Subject: Hand-turned rotary feedthrough for CF40 ports

Hello,

We build vacuum chambers for coating and surface research. Our users need to turn a shutter or a sample holder inside the chamber by hand from outside, while it is pumped down. Please design a manual rotary feedthrough for this. We expect to make about 400 a year.

It bolts to a CF40 port (70 mm flange, six M6 bolts on 58.7 mm, copper gasket). Our shutters have hubs bored 8 H7 with one set screw, so the output must be an 8 f6 shaft reaching 70 mm into the chamber from the flange face, with a flat 25 mm long and 6.8 mm across. Outside, leave 20 mm clear behind the flange for bolt heads and a spanner. Beyond that, stay within 48 mm diameter so the bolts slide straight in, and within 160 mm of the flange face.

The shaft must turn endlessly, one turn for one turn, and drive 0.8 N m. The user reads the angle outside in steps of 10 degrees. The unloaded shaft should lie within 3 degrees of the reading and lag no more than 3 degrees further at full torque. The user must be able to reset zero, and to lock any angle by hand against full torque.

Chambers run at about 1e-4 Pa and are baked at 120 °C. Leakage must stay below 1e-9 Pa m³/s of helium, also while turning, for 50,000 turns. No oil or grease may reach the vacuum. The outer, hand-operated end must come off for service while the chamber stays pumped.

This is a middle-priced product: cost matters, but tightness comes first. We have CNC lathes and mills, sheet metal, presses, grinding, TIG and laser welding, cleaning and leak testing. Outside suppliers cast, forge, mould, print, plate and anodise, and we buy from the usual catalogues.

Regards,
Chamber accessories group

## Design

**Turning through a wall that never slides**

1. **Rating.** The brief asks for 0.8 N m. I rate the mechanism at 0.98 N m (10 kgf cm), to leave a margin for a heavy hand. I also aim for 1e-5 Pa and a 150 °C bake, beyond the brief's 1e-4 Pa and 120 °C.

2. **Seal.** Three layouts could work.
   - A shaft in a sliding seal is cheapest. But an 8 mm shaft rubs 25 mm of seal per turn, which is 1.26 km in 50,000 turns, and the leak limit applies throughout.
   - A magnetic coupling has a closed wall, but it lags. With four pole pairs, a 3 degree lag at 0.8 N m needs a pull-out torque of 0.8 / sin 12° = 3.8 N m, inside 48 mm diameter.
   - A bellows closed by a cap needs no sliding seal and drives through metal contact. The cap is carried round a small circle without spinning, and a crank inside it turns the shaft endlessly, 1:1. I choose this.

3. **Vacuum wall.** It is flange, neck, bellows and cap, joined by three welds. The bearings seal nothing. The hand end lies wholly outside this wall and can come off under vacuum.

**How far the cap may swing**

4. **Throw: 3.5 mm.** The crank force is 0.98 / 0.0035 = 280 N.
   - A 2 mm throw would raise the radial bearing loads 1.75 times and take the worst estimated static safety, about 1.6, below 1.
   - A 5 mm throw would put the edge of the driver's 24 mm bearing recess at 17 mm radius, outside its 16.5 mm head.

5. **Bellows: 25 x 16 x 36 mm, 316L, edge-welded.** The sideways offset works its folds like an axial stroke of 3 x 20.5 x 3.5 / 36 = 6 mm each way.
   - I plan 68 folds of 0.08 mm sheet, so each takes 0.09 mm. A formed bellows with a 2.5 mm pitch would have 14 folds, each taking 0.43 mm.
   - At full swing the bellows reaches 16 mm radius, 0.8 mm inside the sleeve.

6. **Shaft arm.** A plain 14 mm arm would run 2.5 mm into the bellows at the cap end. The arm therefore tapers about the crank pin's axis, which leaves about 0.7 mm at the tightest place.

**Carrying 280 N on dry bearings**

7. **Shaft bearings.** One 608 sits near the flange and two 6801 sit 23 mm behind it. The crank overhangs them, so the rear pair carries 280 x 81.5 / 31.5 = 724 N. This is why there are two.

8. **Shaft material.** At the circlip groove, 11.5 mm across, bending is 77 MPa nominal and about 250 MPa at the notch. That is too much for 304, so the shaft is 17-4PH in condition H1025.

9. **Crank.** Two 618/6 bearings on a 6 mm pin sit inside the cap. The one 6802 outside the cap lies in their mid-plane, so the two share the load equally.

10. **Thrust.** Air pushes the cap toward the chamber with about 33 N (0.1 MPa on a 20.5 mm mean diameter). This goes through the crank bearings, shaft and front bearing to a circlip in the neck. If gas in the chamber lifts the cap, its shoulder meets the 6802 after 0.5 mm.

11. **Lubrication.** The five bearings in vacuum have dry film only. PFPE grease stays on the air side.

**A hand end that comes off under vacuum**

12. **Sleeve.** It screws onto the neck's collar with M36 x 0.75 and is centred by a 35 mm pilot. It carries the driver in a 6705 and a 6801. A wave washer preloads them with an estimated 14 N, so the knob does not rock.

13. **Driver.** It is soft 420 stainless, which grows in the bake as its 440C bearings do.

14. **Knob.** It is 41.6 mm across, 43 mm over the knurl, with 36 ticks. Bare ticks would have to be counted, so every second one carries its number, from 0 to 340. The numerals are 2.85 mm high, stand upright for a user behind the knob and grow as it turns clockwise. Their 48 digits lengthen the engraving. Two M4 set screws grip the driver's stem, and loosening them resets zero. Full torque needs 0.98 / 0.0215 = 46 N at the knurl.

**Locking without pushing on the bearings**

15. A screw through the knob onto the sleeve would be simplest. But at 0.15 N m it presses with about 220 N, far above the 14 N preload, and would push the knob and driver outward.

16. Instead the screw sits in a shoe that floats in the knob. Its tip presses one side of the sleeve's 2 mm rim and the shoe's jaw pulls on the other. With friction of 0.2, two faces at 14 mm radius hold 2 x 0.2 x 220 x 0.014 = 1.2 N m. Screw and shoe are brass, because stainless would gall on the sleeve.

**Making 400 a year**

- **Flange and neck:** 304, turned separately and welded. In one piece they would need 196 cm³ of 70 mm bar, against 98 cm³ as two. Both bearing seats are bored after this weld, from one end.
- **Bellows:** diaphragms stamped, then inner and outer edges welded. Neck and cap each offer a 0.3 mm lip for the last seams.
- **Cap and sleeve:** turned from 304.
- **Shaft and driver:** turned, with pin and recess cut in an offset set-up. The shaft is then ground.
- **Knob:** turned from 6061, knurl hobbed, ticks and numerals engraved, anodised with the fits masked.
- **Lock screw and shoe:** turned brass, nickel plated.
- **Bought:** eight bearings, three circlips, one wave washer, two set screws.

**Order of assembly**

1. Weld neck to flange from the vacuum side and bore the seats. Weld on bellows and cap, leak test and clean.
2. Push the crank bearings up the bellows into the cap. All welding is finished before any bearing goes in.
3. Fit rear bearings, circlip and front bearing to the shaft from its output end. Slide it in from the chamber side with the cap held over, and fit the front circlip.
4. Build the driver into the sleeve with its bearings, wave washer and circlip.
5. Guide the cap's nose into its bearing and tighten the sleeve with a pin spanner.
6. Hook the shoe on the rim, slide on the knob, set zero, tighten the set screws and add the lock screw.

**Against the brief**

| Target | Verdict |
|---|---|
| CF40 port; shaft 8 f6 x 70, flat 25 x 6.8 | met: 70 mm flange, six 6.7 mm holes on 58.7; shaft 7.978 to 7.987, length and flat as asked |
| 20 mm clear behind the flange | met, 24 |
| Within 48 mm diameter | met, 43 |
| Within 160 mm of the face | met: 134.5, or 141.5 with the lock screw backed out ten turns |
| Endless, 1:1 | met |
| 0.8 N m | to be tested; rated at 0.98 |
| 10 degree reading | met: 36 ticks at 10 degrees, numbered every 20 from 0 |
| Zero reset | met |
| Within 3 degrees unloaded | to be tested; about 1.2 each way estimated at mean fits |
| Lag within 3 degrees | to be tested; about 1.8 estimated at 0.98 N m |
| Lock holds full torque | to be tested; 1.2 N m calculated |
| 1e-4 Pa, leakage, 120 °C bake | to be tested |
| 50,000 turns | to be tested |
| No oil or grease in vacuum | met |
| Hand end off under vacuum | met |
| Middle price | not costed; needs shop times, supplier prices and the buyer's target |

**Weak spots still open**

- The dry film's life at full torque is unproved, and so is the fatigue life of the bellows' end folds. Film life and fold stress must be worked out before release, then tested over 50,000 turns.
- Forcing a jammed load would dent the bearings, from about 1.6 x 0.98 = 1.6 N m, or 73 N at the knurl. The hand end needs a torque limiter, which isn't in the model yet.
- The wave washer is highly stressed, more so if pressed flat. Its stress in both states, fitted at 0.7 mm and flat, has to be checked against the strip's strength.
- The other hand must steady the knob during locking. Whether that suits the users is a question for the buyer.
- Changing the crank bearings means venting the chamber and using a long puller.
- The brief gives no side load on the shaft, so a heavy off-centre load needs its own check, once the buyer has given its mass and place.

design.py (build123d, millimetres) builds the pieces and their assembly, and ends with product, the parts list, where each made piece names the folder of its shop programs. Its other words: bodies: what moves as one, the first standing still; joins: how the copies of a body hold; joints: a tree, each at 0 in the pose drawn; after: joints that move first; holds_by: the pair that keeps a setting, or hand, or load; flexible: thin and springy; stops: copies that meet at the end of a range; loops: pins that close a linkage; couples: gears, screws, belts and cables; springs: their two ends; order: each copy with the way it comes from, and how far; show: about six seconds of the product at work; stands: false if it is held, hung or bolted down; mounted: what a wall, door or bench holds; comes_out: pulls right out; part_of: the larger machine; yearly: how many are made in a year; spec: the ratings, loads, sizes and flows of such a product; turn: leaves its place by turning; tolerances: datums, sizes and fits that matter, by piece.

FILE: design.py
"""Manual bellows-sealed rotary feedthrough on a CF40 flange.

The knob turns a driver whose offset recess carries the bellows' cap round a small circle.
Inside the cap, in vacuum, the shaft's crank pin follows it turn for turn.
The lock screw sits in a shoe that floats in the knob; its tip and the shoe's jaw squeeze the sleeve's rim.
Each piece lies along its own z, which runs from the chamber toward the knob.
"""
from collections import namedtuple
from math import atan2, cos, degrees, hypot, radians, sin, tan

from build123d import *


EDGE, CHAMFER = 0.3, 0.5
SLIP = 0.02  # play of a spigot in its bore
PRESS, SLIDE = 0.005, 0.01  # interference of a pressed bearing ring, play of one that is slid on
THROW = 3.5  # offset of crank pin and driver recess

Bearing = namedtuple("Bearing", "bore od width ring")  # ring: outside of the inner ring
FRONT = Bearing(8, 22, 7, 12.2)  # 608
REAR = STEM = Bearing(12, 21, 5, 14.9)  # 6801
CRANK = Bearing(6, 13, 3.5, 8)  # 618/6
ORBIT = Bearing(15, 24, 5, 17.9)  # 6802
DRIVE = Bearing(25, 32, 4, 27.2)  # 6705
SHIELD_D, RING_GAP, RING_EDGE = 19.2, 0.2, 0.2

Clip = namedtuple("Clip", "groove slot thick back eye spread")  # spread: degrees from the gap to each eye
FRONT_CLIP = Clip(23, 1.1, 1, 2.5, 2, 28)  # DIN 472, 22 x 1
FRONT_CLIP_TURN = 174  # where its gap lies
SHAFT_CLIP = Clip(11.5, 1.1, 1, 1.8, 1.6, 19)  # DIN 471, 12 x 1

# Flange: CF40 (ISO 3669), for a copper gasket 48.15 x 37 x 2 and M6 bolts
FLANGE_D, FLANGE_T = 70, 12.7
BOLTS, BOLT_D, BOLT_CIRCLE, BOLT_START = 6, 6.7, 58.7, 30
RECESS_D, RECESS_DEPTH = 48.3, 1.2
KNIFE_D, KNIFE_DEPTH, KNIFE_ANGLE = 41.9, 0.65, 20
KNIFE_ROOT_D = 46.7  # the flank is milled in one spiral, not turned, and ends in a narrow flat at the wall
STEP_D, STEP_DEPTH = 34, 3
LEAK_W, LEAK_DEPTH = 2, 1

# Neck
NECK_D, NECK_FREE = 26, 24
SPIGOT_D, SPIGOT_L = 25, 2  # weld seam in the flange
COLLAR_D, COLLAR_PITCH, THREAD_L = 36, 0.75, 6  # M36 x 0.75
PILOT_D, COLLAR_L = 35, 9  # centres and stops the sleeve
VENTS, VENT_D, VENT_R, VENT_START = 2, 2.2, 15.5, 60  # helium test ports
FRONT_SEAT = 4.5  # neck's nose to the front bearing
BEARING_GAP, END_PLAY, THROAT_D = 23, 0.2, 18.5  # between and behind the shaft's bearings
EASE = 0.2  # the bore is this much wider ahead of each seat

# Bellows. Each end diaphragm lies flat on a thin lip of its own diameter, and the two edges are fused from outside
BELLOWS_OD, BELLOWS_ID, BELLOWS_L = 25, 16, 36
LIP_T, LIP_ROOT_D, LIP_GROOVE, LIP_H = 0.3, 23, 1.5, 5.3
DISH = 0.5  # inside the lip the face falls away from the diaphragm

# Shaft
SHAFT_D, SHAFT_OUT, TIP_CHAMFER = 7.98, 70, 1  # 8 f6
FLAT_L, FLAT_ACROSS = 25, 6.8
BARREL_D = 11.95  # the rear bearings pass over it
ARM_D, TAPER_L, ARM_END_D = 14, 22, 12  # the arm tapers toward the pin, to clear the bent bellows
BOSS_D, BOSS_L, PIN_L, PIN_NOSE_D, PIN_NOSE_L = 7.4, 1, 9.5, 4, 2  # crank pin

# Cap, from the face of its weld lip
CAP_L, CAP_FLANGE_T, CAP_SHOULDER_D, CAP_NOSE_D, CAP_NOSE_L = 13.5, 1.8, 17.5, 13.5, 3
CAP_SEAT, CAP_RELIEF_D, CAP_DEPTH = 9, 11, 12.3
CAP_FLOAT = 0.5  # gas in the chamber can lift the cap this far, until its shoulder meets its bearing

# Driver and wave washer
HEAD_D, HEAD_L, HUB_D, HUB_L, JOURNAL_L = 33, 6.5, 27, 1, 7
RELIEF_D, RELIEF_L, POCKET_D, POCKET_DEPTH = 21, 0.5, 16, 12  # room for the cap bearing's inner ring and the cap's nose
WAVE_OD, WAVE_ID, WAVE_T, WAVE_ROOM, WAVE_FREE, WAVES = 31.7, 28, 0.3, 0.7, 1.7, 3

# Sleeve
SLEEVE_D = 38
SLEEVE_BORE, WEB_BORE, WEB_T = 33.6, 19, 6.5
RIM_D, RIM_T, WAIST_D, WAIST_L, RIM_GAP = 31, 2, 25, 4, 0.5  # the rim that the lock grips, just ahead of the knob's floor
SPANNER_D, SPANNER_DEPTH, SPANNER_FROM_END = 4.1, 3.5, 10  # hole for a pin spanner, under the knob
INDEX_L = 5
GRAVER_D, MARK_DEPTH = 0.8, 0.12  # the ticks and the index are round-bottomed and nearly 0.6 wide

# Knob
BODY_L, KNOB_D, KNOB_L, KNOB_FILLET = 125, 41.6, 54, 1.5
SKIRT_BORE, SKIRT_D, SKIRT_L = 38.6, 39.6, 8
KNURL_D, KNURL_FROM, KNURL_L, KNURL_TEETH, KNURL_MODULE = 43, 29.5, 13, 141, 0.3  # the straight knurl is hobbed, not rolled
KNURL_GAP, KNURL_FLANK = 0.8, 25  # a flute's width at the crest, and the slope of its sides
TICKS, TICK_LENGTHS = 36, (3.9, 2.8)
NUMERAL_H, NUMERAL_W, NUMERAL_LINE, NUMERAL_PITCH, NUMERAL_AT = 2.4, 1.1, 0.45, 2, 6.1  # height and width between the lines' middles
NUMERAL_STROKES = {  # each stroke's middle, in half widths and quarter heights, and the digits that have it
    (0, 2): "02368", (0, 0): "23468", (0, -2): "02368", (1, 1): "012348", (1, -1): "013468", (-1, 1): "0468", (-1, -1): "0268"}
KNOB_END_T = 7
SET_D, SET_L, SET_FROM_END, SET_ANGLES = 4, 10, 4, (125, 245)  # ISO 4029 M4 x 10
SET_PITCH, SET_TIP_D, SET_SOCKET_L, SET_CLEAR_D, SET_CLEAR_L = 0.7, 2, 2.5, 4.3, 6

# Lock screw, M4, and its shoe
LOCK_D, LOCK_PITCH, LOCK_R, LOCK_OUT = 4, 0.7, 14, 9.5
LOCK_HEAD_D, LOCK_HEAD_L, LOCK_TEETH, LOCK_KNURL = 10, 5, 31, 0.3
LOCK_CORE_D, LOCK_TIP_L, LOCK_RELIEF_L = 2.9, 1, 1.5
SHOE_BORE, SHOE_D, JAW_T, MOUTH = 10, 9.96, 2.8, 3
LOCK_GAP, SHOE_CLEAR = 0.2, 0.4  # open, tip and jaw stand LOCK_GAP off the rim's faces

# Places along the axis, from the flange's face
FRONT_AT = STEP_DEPTH + FRONT_SEAT
REAR_AT = FRONT_AT + FRONT.width + BEARING_GAP
REAR_END = REAR_AT + 2 * REAR.width
SLEEVE_AT = FLANGE_T + NECK_FREE
NECK_END = SLEEVE_AT + COLLAR_L + LIP_H
CAP_AT = NECK_END + BELLOWS_L
PIN_AT = CAP_AT + CAP_SEAT - 2 * CRANK.width
DRIVER_AT = PIN_AT + CRANK.width - ORBIT.width / 2  # the cap's one bearing lies midway, so the crank's two share the load
DRIVE_AT = DRIVER_AT + HEAD_L + HUB_L
FLOOR_AT = BODY_L - KNOB_END_T
STEM_END = FLOOR_AT - SHAFT_CLIP.thick
STEM_AT = STEM_END - STEM.width
SLEEVE_END = FLOOR_AT - RIM_GAP
KNOB_AT = BODY_L - KNOB_L
SET_AT = BODY_L - SET_FROM_END
SHOE_AT = SLEEVE_END - RIM_T - LOCK_GAP - JAW_T
LOCK_AT = SLEEVE_END + LOCK_GAP

# Sizes that follow
FRONT_JOURNAL, REAR_JOURNAL, DRIVE_JOURNAL, ORBIT_SEAT = FRONT.bore + PRESS, REAR.bore + PRESS, DRIVE.bore + PRESS, ORBIT.od - PRESS
PIN_D, CAP_D, STEM_D = CRANK.bore - SLIDE, ORBIT.bore - SLIDE, STEM.bore - SLIDE
SWING_D, TAPER_AT = ARM_D + 2 * THROW + CHAMFER, REAR_END + 2  # where the arm's taper starts, about the pin's axis
NECK_L = NECK_END - STEP_DEPTH
COLLAR_Z = SLEEVE_AT - STEP_DEPTH
FRONT_STOP = FRONT_SEAT + FRONT.width + 1
REAR_STOP = REAR_END + END_PLAY - STEP_DEPTH
CAP_SHOULDER = DRIVER_AT - CAP_FLOAT - CAP_AT
SLEEVE_L = SLEEVE_END - SLEEVE_AT
DRIVE_Z = DRIVE_AT - SLEEVE_AT
WAVE_Z = DRIVE_Z + DRIVE.width + WAVE_ROOM
WEB_Z = STEM_AT - SLEEVE_AT
WAIST_Z = SLEEVE_L - RIM_T - WAIST_L
INDEX_Z = KNOB_AT - SLEEVE_AT
DRIVER_L = BODY_L - DRIVER_AT
JOURNAL_Z = HEAD_L + HUB_L
STEM_GROOVE_Z = FLOOR_AT - SHAFT_CLIP.slot - DRIVER_AT
KNOB_FLOOR = KNOB_L - KNOB_END_T
KNURL_DEPTH = 2.25 * KNURL_MODULE
SKIRT_SLOPE = atan2((KNOB_D - SKIRT_D) / 2, SKIRT_L)
GRAVER_LIFT = GRAVER_D / 2 - MARK_DEPTH
SHOE_L = BODY_L - SHOE_AT
MOUTH_X, JAW_X = LOCK_R - RIM_D / 2 - SHOE_CLEAR, LOCK_R - WAIST_D / 2 - 2 * SHOE_CLEAR
LOCK_L = BODY_L + LOCK_OUT - LOCK_HEAD_L - LOCK_AT
LOCK_TURN = 360 * 2 * LOCK_GAP / LOCK_PITCH
LEAN = degrees(atan2(THROW, BELLOWS_L))
KNIFE_ROOT = KNIFE_DEPTH + (KNIFE_ROOT_D - KNIFE_D) / 2 * tan(radians(KNIFE_ANGLE))
KNIFE_FOOT_D = KNIFE_D - 2 * (RECESS_DEPTH - KNIFE_DEPTH) * tan(radians(KNIFE_ANGLE))


def outline(*corners):
    """Points (diameter, z) of a turned outline; a corner's third number is its chamfer."""
    points = []
    for i, (d, z, *size) in enumerate(corners):
        if not size:
            points.append((d, z))
            continue
        for d2, z2, *_ in (corners[i - 1], corners[(i + 1) % len(corners)]):
            share = size[0] / hypot((d2 - d) / 2, z2 - z)
            points.append((d + (d2 - d) * share, z + (z2 - z) * share))
    return points


def half_section(*corners):
    """The sketch of a turned outline, on the XZ plane."""
    with BuildSketch(Plane.XZ) as section:
        Polygon(*[(d / 2, z) for d, z in outline(*corners)], align=None)
    return section.sketch


def ring_section(bore, od, start, width):
    return half_section((bore, start), (od, start), (od, start + width), (bore, start + width))


def engraved_line(length):
    """What the graver takes out of the face x = 0, along z and about the origin."""
    with BuildPart() as line:
        with Locations((GRAVER_LIFT, 0, 0)):
            Cylinder(GRAVER_D / 2, length)
            with Locations((0, 0, -length / 2), (0, 0, length / 2)):
                Sphere(GRAVER_D / 2)
    return line.part


def make_flange():
    socket = STEP_DEPTH + SPIGOT_L
    with BuildPart() as flange:
        revolve(half_section(
            (SPIGOT_D, STEP_DEPTH, EDGE), (STEP_D, STEP_DEPTH), (STEP_D, RECESS_DEPTH),
            (KNIFE_FOOT_D, RECESS_DEPTH), (KNIFE_D, KNIFE_DEPTH), (KNIFE_ROOT_D, KNIFE_ROOT), (RECESS_D, KNIFE_ROOT),
            (RECESS_D, 0), (FLANGE_D, 0, CHAMFER), (FLANGE_D, FLANGE_T, CHAMFER),
            (NECK_D, FLANGE_T, EDGE), (NECK_D, socket), (SPIGOT_D, socket)), Axis.Z)
        with PolarLocations(BOLT_CIRCLE / 2, BOLTS, BOLT_START):
            Hole(BOLT_D / 2)
        chamfer(flange.edges(Select.LAST).filter_by(GeomType.CIRCLE), EDGE)
        with BuildSketch():  # leak test grooves
            Rectangle(2 * FLANGE_D, LEAK_W)
            Circle((RECESS_D + KNIFE_D) / 4, mode=Mode.SUBTRACT)
        extrude(amount=LEAK_DEPTH, mode=Mode.SUBTRACT)
    return flange.part


def make_neck():
    rear_seat, groove = REAR_AT - STEP_DEPTH, FRONT_SEAT - FRONT_CLIP.thick
    with BuildPart() as neck:
        revolve(half_section(
            (SPIGOT_D - SLIP, 0, EDGE), (SPIGOT_D - SLIP, SPIGOT_L), (NECK_D - SLIP, SPIGOT_L), (NECK_D - SLIP, COLLAR_Z),
            (COLLAR_D, COLLAR_Z, CHAMFER), (COLLAR_D, COLLAR_Z + THREAD_L - 2 * CHAMFER),
            (PILOT_D - SLIP, COLLAR_Z + THREAD_L - CHAMFER), (PILOT_D - SLIP, COLLAR_Z + COLLAR_L, EDGE),
            (BELLOWS_OD, COLLAR_Z + COLLAR_L), (BELLOWS_OD, NECK_L), (LIP_ROOT_D, NECK_L),
            (THROAT_D, NECK_L - DISH), (THROAT_D, REAR_STOP), (REAR.od, REAR_STOP),
            (REAR.od, rear_seat), (REAR.od + EASE, rear_seat - 1), (REAR.od + EASE, FRONT_STOP + 1), (FRONT.od, FRONT_STOP),
            (FRONT.od, FRONT_SEAT), (FRONT.od + EASE, groove), (FRONT.od + EASE, 0, EDGE)), Axis.Z)
        revolve(ring_section(LIP_ROOT_D, COLLAR_D, NECK_L - LIP_T - LIP_GROOVE, LIP_GROOVE), Axis.Z, mode=Mode.SUBTRACT)
        revolve(ring_section(REAR.od, FRONT_CLIP.groove, groove, FRONT_CLIP.slot), Axis.Z, mode=Mode.SUBTRACT)
        with PolarLocations(VENT_R, VENTS, VENT_START):
            Hole(VENT_D / 2)
    return neck.part


def make_bellows():
    with BuildPart() as bellows:
        revolve(ring_section(BELLOWS_ID, BELLOWS_OD, 0, BELLOWS_L), Axis.Z)
    return bellows.part


def make_cap():
    with BuildPart() as cap:
        revolve(half_section(
            (BELLOWS_OD, 0), (BELLOWS_OD, LIP_T), (LIP_ROOT_D, LIP_T), (LIP_ROOT_D, CAP_FLANGE_T, EDGE),
            (CAP_SHOULDER_D, CAP_FLANGE_T), (CAP_SHOULDER_D, CAP_SHOULDER), (CAP_D, CAP_SHOULDER),
            (CAP_D, CAP_L - CAP_NOSE_L), (CAP_NOSE_D, CAP_L), (0, CAP_L), (0, CAP_DEPTH),
            (CAP_RELIEF_D, CAP_DEPTH), (CAP_RELIEF_D, CAP_SEAT), (CRANK.od, CAP_SEAT), (CRANK.od, DISH, CHAMFER),
            (THROAT_D, DISH), (LIP_ROOT_D, 0)), Axis.Z)
    return cap.part


def make_shaft():
    """Its origin lies in the plane of the flange's face."""
    abut, end = FRONT_AT + FRONT.width, PIN_AT + PIN_L
    with BuildPart() as shaft:
        revolve(half_section(
            (0, -SHAFT_OUT), (SHAFT_D, -SHAFT_OUT, TIP_CHAMFER), (SHAFT_D, FRONT_AT - 1), (FRONT_JOURNAL, FRONT_AT),
            (FRONT_JOURNAL, abut), (BARREL_D, abut, CHAMFER), (BARREL_D, REAR_AT), (REAR_JOURNAL, REAR_AT),
            (REAR_JOURNAL, REAR_END), (ARM_D, REAR_END), (ARM_D, end), (0, end)), Axis.Z)
        revolve(ring_section(SHAFT_CLIP.groove, ARM_D, REAR_AT - SHAFT_CLIP.slot, SHAFT_CLIP.slot), Axis.Z, mode=Mode.SUBTRACT)
        round_pin = half_section(
            (SWING_D, TAPER_AT), (SWING_D, end), (PIN_NOSE_D, end), (PIN_D, end - PIN_NOSE_L),
            (PIN_D, PIN_AT), (BOSS_D, PIN_AT), (BOSS_D, PIN_AT - BOSS_L), (ARM_END_D, PIN_AT - BOSS_L), (ARM_D, TAPER_AT + TAPER_L))
        revolve(Pos(THROW) * round_pin, Axis((THROW, 0, 0), (0, 0, 1)), mode=Mode.SUBTRACT)
        with Locations((FLAT_ACROSS - SHAFT_D / 2, 0, -SHAFT_OUT)):
            Box(SHAFT_D, SHAFT_D, FLAT_L, align=(Align.MIN, Align.CENTER, Align.MIN), mode=Mode.SUBTRACT)
    return shaft.part


def make_sleeve():
    index = engraved_line(INDEX_L)
    with BuildPart() as sleeve:
        revolve(half_section(
            (SLEEVE_D, 0, CHAMFER), (SLEEVE_D, WAIST_Z, CHAMFER), (WAIST_D, WAIST_Z), (WAIST_D, WAIST_Z + WAIST_L),
            (RIM_D, WAIST_Z + WAIST_L), (RIM_D, SLEEVE_L, EDGE), (STEM.od, SLEEVE_L, EDGE), (STEM.od, WEB_Z),
            (WEB_BORE, WEB_Z), (WEB_BORE, WEB_Z - WEB_T), (WAVE_ID, WEB_Z - WEB_T), (WAVE_ID, WAVE_Z),
            (DRIVE.od, WAVE_Z), (DRIVE.od, DRIVE_Z, EDGE), (SLEEVE_BORE, DRIVE_Z), (SLEEVE_BORE, COLLAR_L),
            (PILOT_D, COLLAR_L), (PILOT_D, THREAD_L), (COLLAR_D, THREAD_L), (COLLAR_D, 0)), Axis.Z)
        with Locations(radial(0, SLEEVE_D / 2, SLEEVE_L - SPANNER_FROM_END)):
            Hole(SPANNER_D / 2, SPANNER_DEPTH)
        with Locations((SLEEVE_D / 2, 0, INDEX_Z - INDEX_L / 2)):
            add(index, mode=Mode.SUBTRACT)
    return sleeve.part


def make_driver():
    stem = JOURNAL_Z + JOURNAL_L
    with BuildPart() as driver:
        revolve(half_section(
            (0, 0), (HEAD_D, 0), (HEAD_D, HEAD_L, EDGE), (HUB_D, HEAD_L), (HUB_D, JOURNAL_Z), (DRIVE_JOURNAL, JOURNAL_Z),
            (DRIVE_JOURNAL, stem, CHAMFER), (STEM_D, stem), (STEM_D, DRIVER_L, CHAMFER), (0, DRIVER_L)), Axis.Z)
        revolve(ring_section(SHAFT_CLIP.groove, HEAD_D, STEM_GROOVE_Z, SHAFT_CLIP.slot), Axis.Z, mode=Mode.SUBTRACT)
        recess = half_section(
            (0, 0), (ORBIT_SEAT + 2 * EDGE, 0), (ORBIT_SEAT, EDGE), (ORBIT_SEAT, ORBIT.width), (RELIEF_D, ORBIT.width),
            (RELIEF_D, ORBIT.width + RELIEF_L), (POCKET_D, ORBIT.width + RELIEF_L), (POCKET_D, POCKET_DEPTH), (0, POCKET_DEPTH))
        revolve(Pos(THROW) * recess, Axis((THROW, 0, 0), (0, 0, 1)), mode=Mode.SUBTRACT)
    return driver.part


def radial(angle, r, z):
    """A place on a radius, its z pointing outward."""
    return Rot(Z=angle) * Pos(r, 0, z) * Rot(Y=90)


def numeral_places():
    """Each digit of the numbers at the long ticks, with its place on the skirt; its head points toward the chamber."""
    r = SKIRT_D / 2 + NUMERAL_AT * tan(SKIRT_SLOPE)
    places = []
    for angle in range(0, 360, 720 // TICKS):
        number = str(angle)
        for i, digit in enumerate(number):
            aside = (i - (len(number) - 1) / 2) * NUMERAL_PITCH
            place = radial(angle - degrees(aside / r), r, NUMERAL_AT) * Rot(Y=degrees(SKIRT_SLOPE)) * Rot(Z=-90)
            places.append((digit, place))
    return places


def make_knob():
    rise = (KNURL_D - KNOB_D) / 2
    knurl_end = KNURL_FROM + KNURL_L
    with BuildPart() as knob:
        revolve(half_section(
            (SKIRT_D, 0), (KNOB_D, SKIRT_L), (KNOB_D, KNURL_FROM), (KNURL_D, KNURL_FROM + rise),
            (KNURL_D, knurl_end - rise), (KNOB_D, knurl_end), (KNOB_D, KNOB_L),
            (STEM.bore, KNOB_L), (STEM.bore, KNOB_FLOOR), (SKIRT_BORE, KNOB_FLOOR), (SKIRT_BORE, 0)), Axis.Z)
        fillet(knob.faces().sort_by(Axis.Z)[-1].outer_wire().edges(), KNOB_FILLET)
        with BuildSketch(Plane.XY.offset(KNURL_FROM)):
            with PolarLocations(KNURL_D / 2, KNURL_TEETH):
                Trapezoid(KNURL_GAP, KNURL_DEPTH, 90 - KNURL_FLANK, rotation=90, align=(Align.CENTER, Align.MIN))
        extrude(amount=KNURL_L, mode=Mode.SUBTRACT)
        for i, length in enumerate(TICK_LENGTHS):
            with PolarLocations(SKIRT_D / 2 + GRAVER_LIFT, TICKS // 2, i * 360 / TICKS):
                Cylinder(GRAVER_D / 2, 2 * length, rotation=(0, degrees(SKIRT_SLOPE), 0), mode=Mode.SUBTRACT)
        numerals = numeral_places()
        for (x, y), digits in NUMERAL_STROKES.items():
            wide = NUMERAL_LINE if x else NUMERAL_W + NUMERAL_LINE
            high = NUMERAL_H / 2 + NUMERAL_LINE if x else NUMERAL_LINE
            with Locations([place * Pos(x * NUMERAL_W / 2, y * NUMERAL_H / 4, 0) for digit, place in numerals if digit in digits]):
                Box(wide, high, 2 * MARK_DEPTH, mode=Mode.SUBTRACT)
        with Locations([radial(angle, KNOB_D / 2, KNOB_L - SET_FROM_END) for angle in SET_ANGLES]):
            CounterBoreHole(SET_D / 2, SET_CLEAR_D / 2, SET_CLEAR_L, KNOB_D / 2)
        with BuildSketch(Plane.XY.offset(KNOB_FLOOR)):
            with Locations((-LOCK_R, 0)):
                Circle(SHOE_BORE / 2)
        extrude(amount=KNOB_END_T, mode=Mode.SUBTRACT)
    return knob.part


def make_lock_shoe():
    """Its mouth opens toward +x, over the sleeve's rim."""
    corner = (Align.MIN, Align.CENTER, Align.MIN)
    with BuildPart() as shoe:
        revolve(half_section((0, 0), (SHOE_D, 0), (SHOE_D, SHOE_L, EDGE), (0, SHOE_L)), Axis.Z)
        with Locations((MOUTH_X, 0, JAW_T)):
            Box(SHOE_BORE, SHOE_BORE, MOUTH, align=corner, mode=Mode.SUBTRACT)
        with Locations((JAW_X, 0, 0)):
            Box(SHOE_BORE, SHOE_BORE, JAW_T, align=corner, mode=Mode.SUBTRACT)
        with Locations((0, 0, SHOE_L)):
            Hole(LOCK_D / 2, SHOE_L - JAW_T - MOUTH)
    return shoe.part


def make_lock_screw():
    relief, top = LOCK_L - LOCK_RELIEF_L, LOCK_L + LOCK_HEAD_L
    with BuildPart() as screw:
        revolve(half_section(
            (0, 0), (LOCK_CORE_D, 0, EDGE), (LOCK_CORE_D, LOCK_TIP_L), (LOCK_D, LOCK_TIP_L + CHAMFER), (LOCK_D, relief),
            (LOCK_CORE_D, relief), (LOCK_CORE_D, LOCK_L), (LOCK_HEAD_D, LOCK_L, CHAMFER), (LOCK_HEAD_D, top, CHAMFER), (0, top)), Axis.Z)
        with BuildSketch(Plane.XY.offset(LOCK_L)):  # straight knurl
            with PolarLocations(LOCK_HEAD_D / 2, LOCK_TEETH):
                RegularPolygon(LOCK_KNURL, 4)
        extrude(amount=LOCK_HEAD_L, mode=Mode.SUBTRACT)
    return screw.part


def make_inner_ring(size):
    with BuildPart() as ring:
        revolve(half_section((size.bore, 0, RING_EDGE), (size.ring, 0), (size.ring, size.width), (size.bore, size.width, RING_EDGE)), Axis.Z)
    return ring.part


def make_outer_ring(size, bore=None):
    bore = bore or size.ring + RING_GAP
    with BuildPart() as ring:
        revolve(half_section((bore, 0), (size.od, 0, RING_EDGE), (size.od, size.width, RING_EDGE), (bore, size.width)), Axis.Z)
    return ring.part


def make_shields():
    with BuildPart() as shields:
        revolve(ring_section(FRONT.ring + RING_GAP, SHIELD_D, EDGE, FRONT.width - 2 * EDGE), Axis.Z)
    return shields.part


def make_circlip(clip, inside):
    """As it sits in its groove, the gap toward +x."""
    way, seat, lug = -1 if inside else 1, clip.groove / 2, clip.eye
    with BuildPart() as circlip:
        with BuildSketch():
            free_edge = Pos(-way * clip.back / 4) * Circle(seat + way * clip.back * 3 / 4, mode=Mode.PRIVATE)
            seat_edge = Circle(seat, mode=Mode.PRIVATE)
            add(seat_edge - free_edge if inside else free_edge - seat_edge)
            side = clip.groove * tan(radians(clip.spread))
            Polygon((0, 0), (clip.groove, -side), (clip.groove, side), align=None, mode=Mode.SUBTRACT)
            with Locations([Rot(Z=angle) * Pos(seat + way * (lug + 0.1)) for angle in (-clip.spread, clip.spread)]):
                Circle(lug)
                Circle(clip.eye / 2, mode=Mode.SUBTRACT)
        extrude(amount=clip.thick)
    return circlip.part


def make_wave_washer():
    """At its free height, about its middle plane; fitted, it is pressed to WAVE_ROOM."""
    swing, steps = (WAVE_FREE - WAVE_T) / 2, 8 * WAVES
    section = ring_section(WAVE_ID, WAVE_OD, -WAVE_T / 2, WAVE_T).face()
    sections = [Rot(Z=360 * i / steps) * Pos(Z=swing * cos(radians(360 * WAVES * i / steps))) * section for i in range(steps + 1)]
    with BuildPart() as washer:
        loft(sections[:steps // 2 + 1])
        loft(sections[steps // 2:])
    return washer.part


def make_set_screw():
    with BuildPart() as screw:
        revolve(half_section((0, -SET_L), (SET_D, -SET_L, (SET_D - SET_TIP_D) / 2), (SET_D, 0), (0, 0)), Axis.Z)
        with BuildSketch():
            RegularPolygon(SET_D / 4, 6, major_radius=False)
        extrude(amount=-SET_SOCKET_L, mode=Mode.SUBTRACT)
    return screw.part


AXIS = Plane((0, 0, FLANGE_D / 2), x_dir=(0, 0, 1), z_dir=(0, 1, 0)).location  # index, flat and crank point up


def at(z, offset=0):
    return AXIS * Pos(offset, 0, z)


def point(z, offset=0):
    return list(at(z, offset).position)


BELLOWS_PLACE = at(NECK_END + BELLOWS_L / 2, THROW / 2) * Rot(Y=LEAN) * Pos(Z=-BELLOWS_L / 2)

if __name__ == "__main__":
    rear_seats = [at(REAR_AT + i * REAR.width) for i in range(2)]
    crank_seats = [at(PIN_AT + i * CRANK.width, THROW) for i in range(2)]
    clip_seats = [at(REAR_AT - SHAFT_CLIP.thick), at(STEM_END)]
    set_seats = [AXIS * radial(angle, STEM_D / 2 + SET_L, SET_AT) for angle in SET_ANGLES]
    assembly = Compound(children=[
        at(0) * make_flange(),  # Flange-1
        at(STEP_DEPTH) * make_neck(),  # Neck-1
        BELLOWS_PLACE * make_bellows(),  # Bellows-1
        at(CAP_AT, THROW) * make_cap(),  # Cap-1
        at(0) * make_shaft(),  # Shaft-1
        at(SLEEVE_AT) * make_sleeve(),  # Sleeve-1
        at(DRIVER_AT) * make_driver(),  # Driver-1
        at(KNOB_AT) * make_knob(),  # Knob-1
        at(SHOE_AT, -LOCK_R) * make_lock_shoe(),  # Lock shoe-1
        at(LOCK_AT, -LOCK_R) * make_lock_screw(),  # Lock screw-1
        at(FRONT_AT) * make_inner_ring(FRONT),  # Front bearing inner-1
        at(FRONT_AT) * make_outer_ring(FRONT, SHIELD_D),  # Front bearing outer-1
        at(FRONT_AT) * make_shields(),  # Front bearing shields-1
        *[seat * make_inner_ring(REAR) for seat in rear_seats],  # Rear bearing inner
        *[seat * make_outer_ring(REAR) for seat in rear_seats],  # Rear bearing outer
        *[seat * make_inner_ring(CRANK) for seat in crank_seats],  # Crank bearing inner
        *[seat * make_outer_ring(CRANK) for seat in crank_seats],  # Crank bearing outer
        at(DRIVER_AT, THROW) * make_inner_ring(ORBIT),  # Cap bearing inner-1
        at(DRIVER_AT, THROW) * make_outer_ring(ORBIT),  # Cap bearing outer-1
        at(DRIVE_AT) * make_inner_ring(DRIVE),  # Driver bearing inner-1
        at(DRIVE_AT) * make_outer_ring(DRIVE),  # Driver bearing outer-1
        at(STEM_AT) * make_inner_ring(STEM),  # Stem bearing inner-1
        at(STEM_AT) * make_outer_ring(STEM),  # Stem bearing outer-1
        at(FRONT_AT - FRONT_CLIP.thick) * Rot(Z=FRONT_CLIP_TURN) * make_circlip(FRONT_CLIP, True),  # Front circlip-1
        *[seat * make_circlip(SHAFT_CLIP, False) for seat in clip_seats],  # Shaft circlip
        at(SLEEVE_AT + WAVE_Z - WAVE_ROOM / 2) * make_wave_washer(),  # Wave washer-1
        *[seat * make_set_screw() for seat in set_seats],  # Set screw
    ])


def both(name):
    return [f"{name}-1", f"{name}-2"]


def rings(name, n=1):
    return [f"{name} bearing inner-{n}", f"{name} bearing outer-{n}"]


def put(copies, way, travel):
    return {"put": copies, "from": way, "travel": travel}


def fit(x, z, size, **more):
    return {"at": [x, 0, z], "size": size, **more}


def face(d, z):
    return {"at": [d / 2, 0, z], "place": 0.05}


AIR, VACUUM = [0, 1, 0], [0, -1, 0]
G6 = [-0.007, 0.004]  # on 12 or 15, less SLIDE
STAINLESS = {"material": "stainless steel 304", "finish": "stainless steel"}
BEARINGS = {  # the bellows and the cap pump out through the open ones
    "Front": "ball bearing 608 (8 x 22 x 7), 440C, dry film, polyimide shields",
    "Rear": "ball bearing 6801 (12 x 21 x 5), 440C, dry film, open",
    "Crank": "ball bearing 618/6 (6 x 13 x 3.5), 440C, dry film, open",
    "Cap": "ball bearing 6802 (15 x 24 x 5), 440C, PFPE grease",
    "Driver": "ball bearing 6705 (25 x 32 x 4), 440C, PFPE grease",
    "Stem": "ball bearing 6801 (12 x 21 x 5), 440C, PFPE grease",
}
SPRING_STEEL = {"material": "stainless spring steel 301", "finish": "stainless steel", "flexible": True}

product = {
    "name": "Bellows-sealed rotary feedthrough, CF40",
    "yearly": 400,
    "pieces": {
        "Flange": {"folder": "flange", **STAINLESS},
        "Neck": {"folder": "neck", **STAINLESS, "threads": [
            {"male": True, "d": COLLAR_D, "pitch": COLLAR_PITCH, "from": [0, 0, COLLAR_Z], "to": [0, 0, COLLAR_Z + THREAD_L - CHAMFER]}]},
        "Bellows": {"folder": "bellows", "material": "stainless steel 316L", "finish": "stainless steel", "flexible": True},
        "Cap": {"folder": "cap", **STAINLESS},
        # Bar as sold in condition H1025: the circlip groove's root bears about 250 MPa at rated torque, too much for 304.
        "Shaft": {"folder": "shaft", "material": "stainless steel 17-4PH", "finish": "stainless steel"},
        "Sleeve": {"folder": "sleeve", **STAINLESS, "threads": [
            {"male": False, "d": COLLAR_D, "pitch": COLLAR_PITCH, "from": [0, 0, 0], "to": [0, 0, THREAD_L]}]},
        # 420, soft as sold: it grows as its bearings do in the bake.
        "Driver": {"folder": "driver", "material": "stainless steel 420", "finish": "stainless steel"},
        "Knob": {"folder": "knob", "material": "aluminium 6061-T6", "finish": "#747577 anodised"},
        # Brass, on the air side: a stainless tip or jaw would gall on the sleeve.
        "Lock screw": {"folder": "lock_screw", "material": "brass C360", "finish": "nickel", "threads": [
            {"male": True, "d": LOCK_D, "pitch": LOCK_PITCH, "from": [0, 0, LOCK_TIP_L], "to": [0, 0, LOCK_L - LOCK_RELIEF_L]}]},
        "Lock shoe": {"folder": "lock_shoe", "material": "brass C360", "finish": "nickel", "threads": [
            {"male": False, "d": LOCK_D, "pitch": LOCK_PITCH, "from": [0, 0, JAW_T + MOUTH], "to": [0, 0, SHOE_L]}]},
        **{f"{name} bearing {ring}": {"bought": unit, "material": "stainless steel 440C", "finish": "stainless steel"}
           for name, unit in BEARINGS.items() for ring in ("inner", "outer")},
        "Front bearing shields": {"bought": BEARINGS["Front"], "material": "polyimide", "finish": "#8a4f35 plastic"},
        "Front circlip": {"bought": "internal circlip DIN 472 22 x 1, stainless", **SPRING_STEEL},
        "Shaft circlip": {"bought": "external circlip DIN 471 12 x 1, stainless", **SPRING_STEEL},
        "Wave washer": {"bought": "wave spring washer 28 x 31.7 x 0.3, stainless", **SPRING_STEEL},
        "Set screw": {"bought": "cup point set screw ISO 4029 M4 x 10, A2, with thread lock", **STAINLESS, "threads": [
            {"male": True, "d": SET_D, "pitch": SET_PITCH, "from": [0, 0, 0], "to": [0, 0, (SET_D - SET_TIP_D) / 2 - SET_L]}]},
    },
    "bodies": {
        "housing": ["Flange-1", "Neck-1", "Sleeve-1"],
        "knob": ["Knob-1", "Driver-1", "Shaft circlip-2", *both("Set screw"),
                 "Driver bearing inner-1", "Stem bearing inner-1", "Cap bearing outer-1"],
        "cap": ["Cap-1", "Cap bearing inner-1", *both("Crank bearing outer")],
        "shaft": ["Shaft-1", "Shaft circlip-1", "Front bearing inner-1", *both("Rear bearing inner"), *both("Crank bearing inner")],
        "shoe": ["Lock shoe-1"],
        "lock": ["Lock screw-1"],
    },
    "joins": [
        ["Neck-1", "Flange-1", "weld"],  # TIG without filler, from the vacuum side; the seats are bored after it
        ["Bellows-1", "Neck-1", "weld"],  # laser, round the lip's edge
        ["Bellows-1", "Cap-1", "weld"],  # laser, round the lip's edge
        # Light bearing fits, each against a shoulder.
        *[[ring, "Shaft-1", "press"] for ring in ["Front bearing inner-1", *both("Rear bearing inner")]],
        *[[ring, "Driver-1", "press"] for ring in ["Driver bearing inner-1", "Cap bearing outer-1"]],
        ["Front circlip-1", "Neck-1", "snap"],
        ["Shaft circlip-1", "Shaft-1", "snap"],
        ["Shaft circlip-2", "Driver-1", "snap"],
    ],
    "joints": [
        {"name": "turn", "type": "hinge", "on": "housing", "moves": "knob", "at": point(DRIVE_AT), "axis": AIR,
         "holds_by": ["Lock screw-1", "Sleeve-1"]},
        {"name": "orbit", "type": "hinge", "on": "knob", "moves": "cap", "at": point(DRIVER_AT + ORBIT.width / 2, THROW), "axis": AIR},
        {"name": "output", "type": "hinge", "on": "housing", "moves": "shaft", "at": point(REAR_AT), "axis": AIR},
        # The screw draws the jaw up behind the rim, so its thrust stays within the shoe and spares knob and bearings.
        {"name": "jaw", "type": "slide", "on": "knob", "moves": "shoe", "at": point(SET_AT, -LOCK_R), "axis": AIR,
         "range": [-LOCK_GAP, LOCK_GAP]},
        {"name": "lock", "type": "screw", "on": "shoe", "moves": "lock", "at": point(BODY_L, -LOCK_R), "axis": VACUUM,
         "pitch": LOCK_PITCH, "range": [-360 * KNOB_END_T / LOCK_PITCH, LOCK_TURN], "after": {"jaw": LOCK_GAP}, "comes_out": True},
    ],
    "stops": [{"joint": "jaw", "at": -LOCK_GAP, "between": ["Lock screw-1", "Sleeve-1"]},
              {"joint": "jaw", "at": LOCK_GAP, "between": ["Lock shoe-1", "Sleeve-1"]},
              {"joint": "lock", "at": LOCK_TURN, "between": ["Lock screw-1", "Sleeve-1"]}],
    "loops": [{"between": ["cap", "shaft"], "at": point(PIN_AT + CRANK.width, THROW), "axis": AIR}],
    # The bellows can't twist, so the cap turns back in the driver as far as the driver turns on.
    "couples": [{"follows": "orbit", "drive": "turn", "ratio": -1, "between": ["Cap-1", "Bellows-1"]}],
    "springs": [{"copy": "Bellows-1", "from": ["housing", list(BELLOWS_PLACE.position)],
                 "to": ["cap", list((BELLOWS_PLACE * Pos(Z=BELLOWS_L)).position)]}],
    "order": [
        {"put": ["Flange-1"]},
        put(["Neck-1"], AIR, 20),
        put(["Bellows-1"], AIR, 10) | {"turn": {"at": point(NECK_END), "axis": [1, 0, 0], "angle": -LEAN}},
        put(["Cap-1"], AIR, 10) | {"turn": {"at": point(CAP_AT, THROW), "axis": [1, 0, 0], "angle": LEAN}},
        # The crank bearings go up the bellows into the cap on a plastic mandrel.
        *[{"put": rings("Crank", n), "path": [[0, -(CAP_SEAT - (2.5 - n) * CRANK.width), 0], [0, -BELLOWS_L, -THROW], [0, -NECK_END - 10, 0]]}
          for n in (2, 1)],
        {"group": "rotor", "steps": [
            {"put": ["Shaft-1"]},
            put(rings("Rear", 2), VACUUM, 125),
            put(rings("Rear", 1), VACUUM, 120),
            put(["Shaft circlip-1"], VACUUM, 115),
            put([*rings("Front"), "Front bearing shields-1"], VACUUM, 90)]},
        put(["@rotor"], VACUUM, 105),  # with the cap held over onto the pin's nose
        put(["Front circlip-1"], VACUUM, 85),
        {"group": "driver", "steps": [{"put": ["Driver-1"]}, put(rings("Cap"), VACUUM, 10), put(rings("Driver"), AIR, 35)]},
        {"group": "drive", "steps": [
            {"put": ["Sleeve-1"]},
            put(["Wave washer-1"], VACUUM, 75),
            put(["@driver"], VACUUM, 95),
            put(rings("Stem"), AIR, 20),
            put(["Shaft circlip-2"], AIR, 15)]},
        # The cap's nose finds its bearing first. The driver is then held by its stem while a pin spanner screws the sleeve on
        put(["@drive"], AIR, 70),
        put(["Lock shoe-1"], [0, 0, -1], 15),
        put(["Knob-1"], AIR, 60),  # down to the circlip, and turned to zero on the index wherever the thread has left that
        *[put([f"Set screw-{i + 1}"], [sin(radians(angle)), 0, cos(radians(angle))], 20) for i, angle in enumerate(SET_ANGLES)],
        put(["Lock screw-1"], AIR, 15),
    ],
    "show": [{"move": {"turn": 360}, "seconds": 3.5, "steady": True}, {"move": {"turn": 420}, "seconds": 1.3},
             {"move": {"jaw": LOCK_GAP, "lock": LOCK_TURN}, "seconds": 1.2}],
    # Close seats: each 0.06 of play at the crank is a degree lost at the shaft.
    # The faces set the shaft's end play, the cap's float and the wave washer's room.
    "tolerances": {
        "Flange": {"general": "ISO 2768-fH", "features": [{"at": [0, RECESS_D / 2, KNIFE_DEPTH], "size": "H9", "ra": 0.8}]},
        "Shaft": {"general": "ISO 2768-fH", "features": [
            fit(-SHAFT_D / 2, -FLAT_L, [-0.002, 0.007], ra=0.4),  # 8 f6
            fit(FRONT_JOURNAL / 2, FRONT_AT + 1, [-0.004, 0.002]),  # 8 k5
            fit(REAR_JOURNAL / 2, REAR_AT + 1, [-0.004, 0.004]),  # 12 k5
            fit(THROW + PIN_D / 2, PIN_AT + 1, [-0.002, 0.006], position=0.02),  # 6 g6
            face(FRONT.bore + 2, FRONT_AT + FRONT.width), face(ARM_D - 1, REAR_END), face(2 * THROW - BOSS_D + 0.5, PIN_AT)]},
        "Cap": {"general": "ISO 2768-fH", "features": [
            fit(CAP_D / 2, CAP_SEAT, G6), fit(CRANK.od / 2, CAP_SEAT - 1, "H6", position=0.02),
            fit(BELLOWS_OD / 2, LIP_T / 2, "js9"), face(CRANK.od - 1, CAP_SEAT), face(CAP_SHOULDER_D - 1, CAP_SHOULDER)]},
        "Driver": {"general": "ISO 2768-fH", "features": [
            fit(THROW + ORBIT_SEAT / 2, ORBIT.width / 2, [-0.012, 0.001], position=0.02),  # 24 M6
            fit(DRIVE_JOURNAL / 2, JOURNAL_Z + 1, [-0.009, 0.004]),  # 25 j6
            fit(STEM_D / 2, STEM_GROOVE_Z - 1, G6),
            face(HUB_D - 1, JOURNAL_Z), face(SHAFT_CLIP.groove + 0.2, STEM_GROOVE_Z + SHAFT_CLIP.slot)]},
        "Neck": {"general": "ISO 2768-fH", "features": [
            fit((PILOT_D - SLIP) / 2, COLLAR_Z + THREAD_L + 1, "h7"), fit(BELLOWS_OD / 2, NECK_L - LIP_T / 2, "js9"),
            fit(FRONT.od / 2, FRONT_STOP - 2, "H6"), fit(REAR.od / 2, REAR_STOP - 1, "H6", position=0.02),
            face(FRONT_CLIP.groove - 0.4, FRONT_SEAT - FRONT_CLIP.thick), face(REAR.od - 1, REAR_STOP)]},
        "Sleeve": {"general": "ISO 2768-fH", "features": [
            fit(PILOT_D / 2, THREAD_L + 1, "H7"), fit(DRIVE.od / 2, DRIVE_Z + 1, "H6"), fit(STEM.od / 2, WEB_Z + 1, "JS6", position=0.03),
            face(DRIVE.od - 2, WAVE_Z), face(STEM.od - 1, WEB_Z)]},
        "Knob": {"features": [fit(STEM.bore / 2, KNOB_L - 1, "H7"), fit(SHOE_BORE / 2 - LOCK_R, KNOB_L - 1, "H7")]},
        "Lock shoe": {"features": [fit(SHOE_D / 2, SHOE_L - 1, "h8")]},
    },
    "stands": False,
    "mounted": ["Flange-1"],
    "part_of": "vacuum chamber",
    "spec": {
        "mates": [["Flange-1", "CF40 flange", point(0), VACUUM]],
        "vacuum": ["Flange-1", "Neck-1", "Bellows-1", "Cap-1", "Shaft-1", "Front circlip-1", "Shaft circlip-1", "Front bearing shields-1",
                   *rings("Front"), *rings("Rear", 1), *rings("Rear", 2), *rings("Crank", 1), *rings("Crank", 2)],
        "mbar": 1e-7, "bake_c": 150, "rpm": 100, "grams": 920, "celsius": [5, 150],
        "size": [FLANGE_D, SHAFT_OUT + BODY_L + LOCK_OUT, FLANGE_D],
        "work": [{"drive": "turn", "by": "hand", "out": "output", "travel": 360, "newtons": 980}],
        "loads": [{"joint": "output", "newton_metres": 0.98}, {"in": "Neck-1", "bar": 1}],  # the 1 bar acts from outside
    },
}
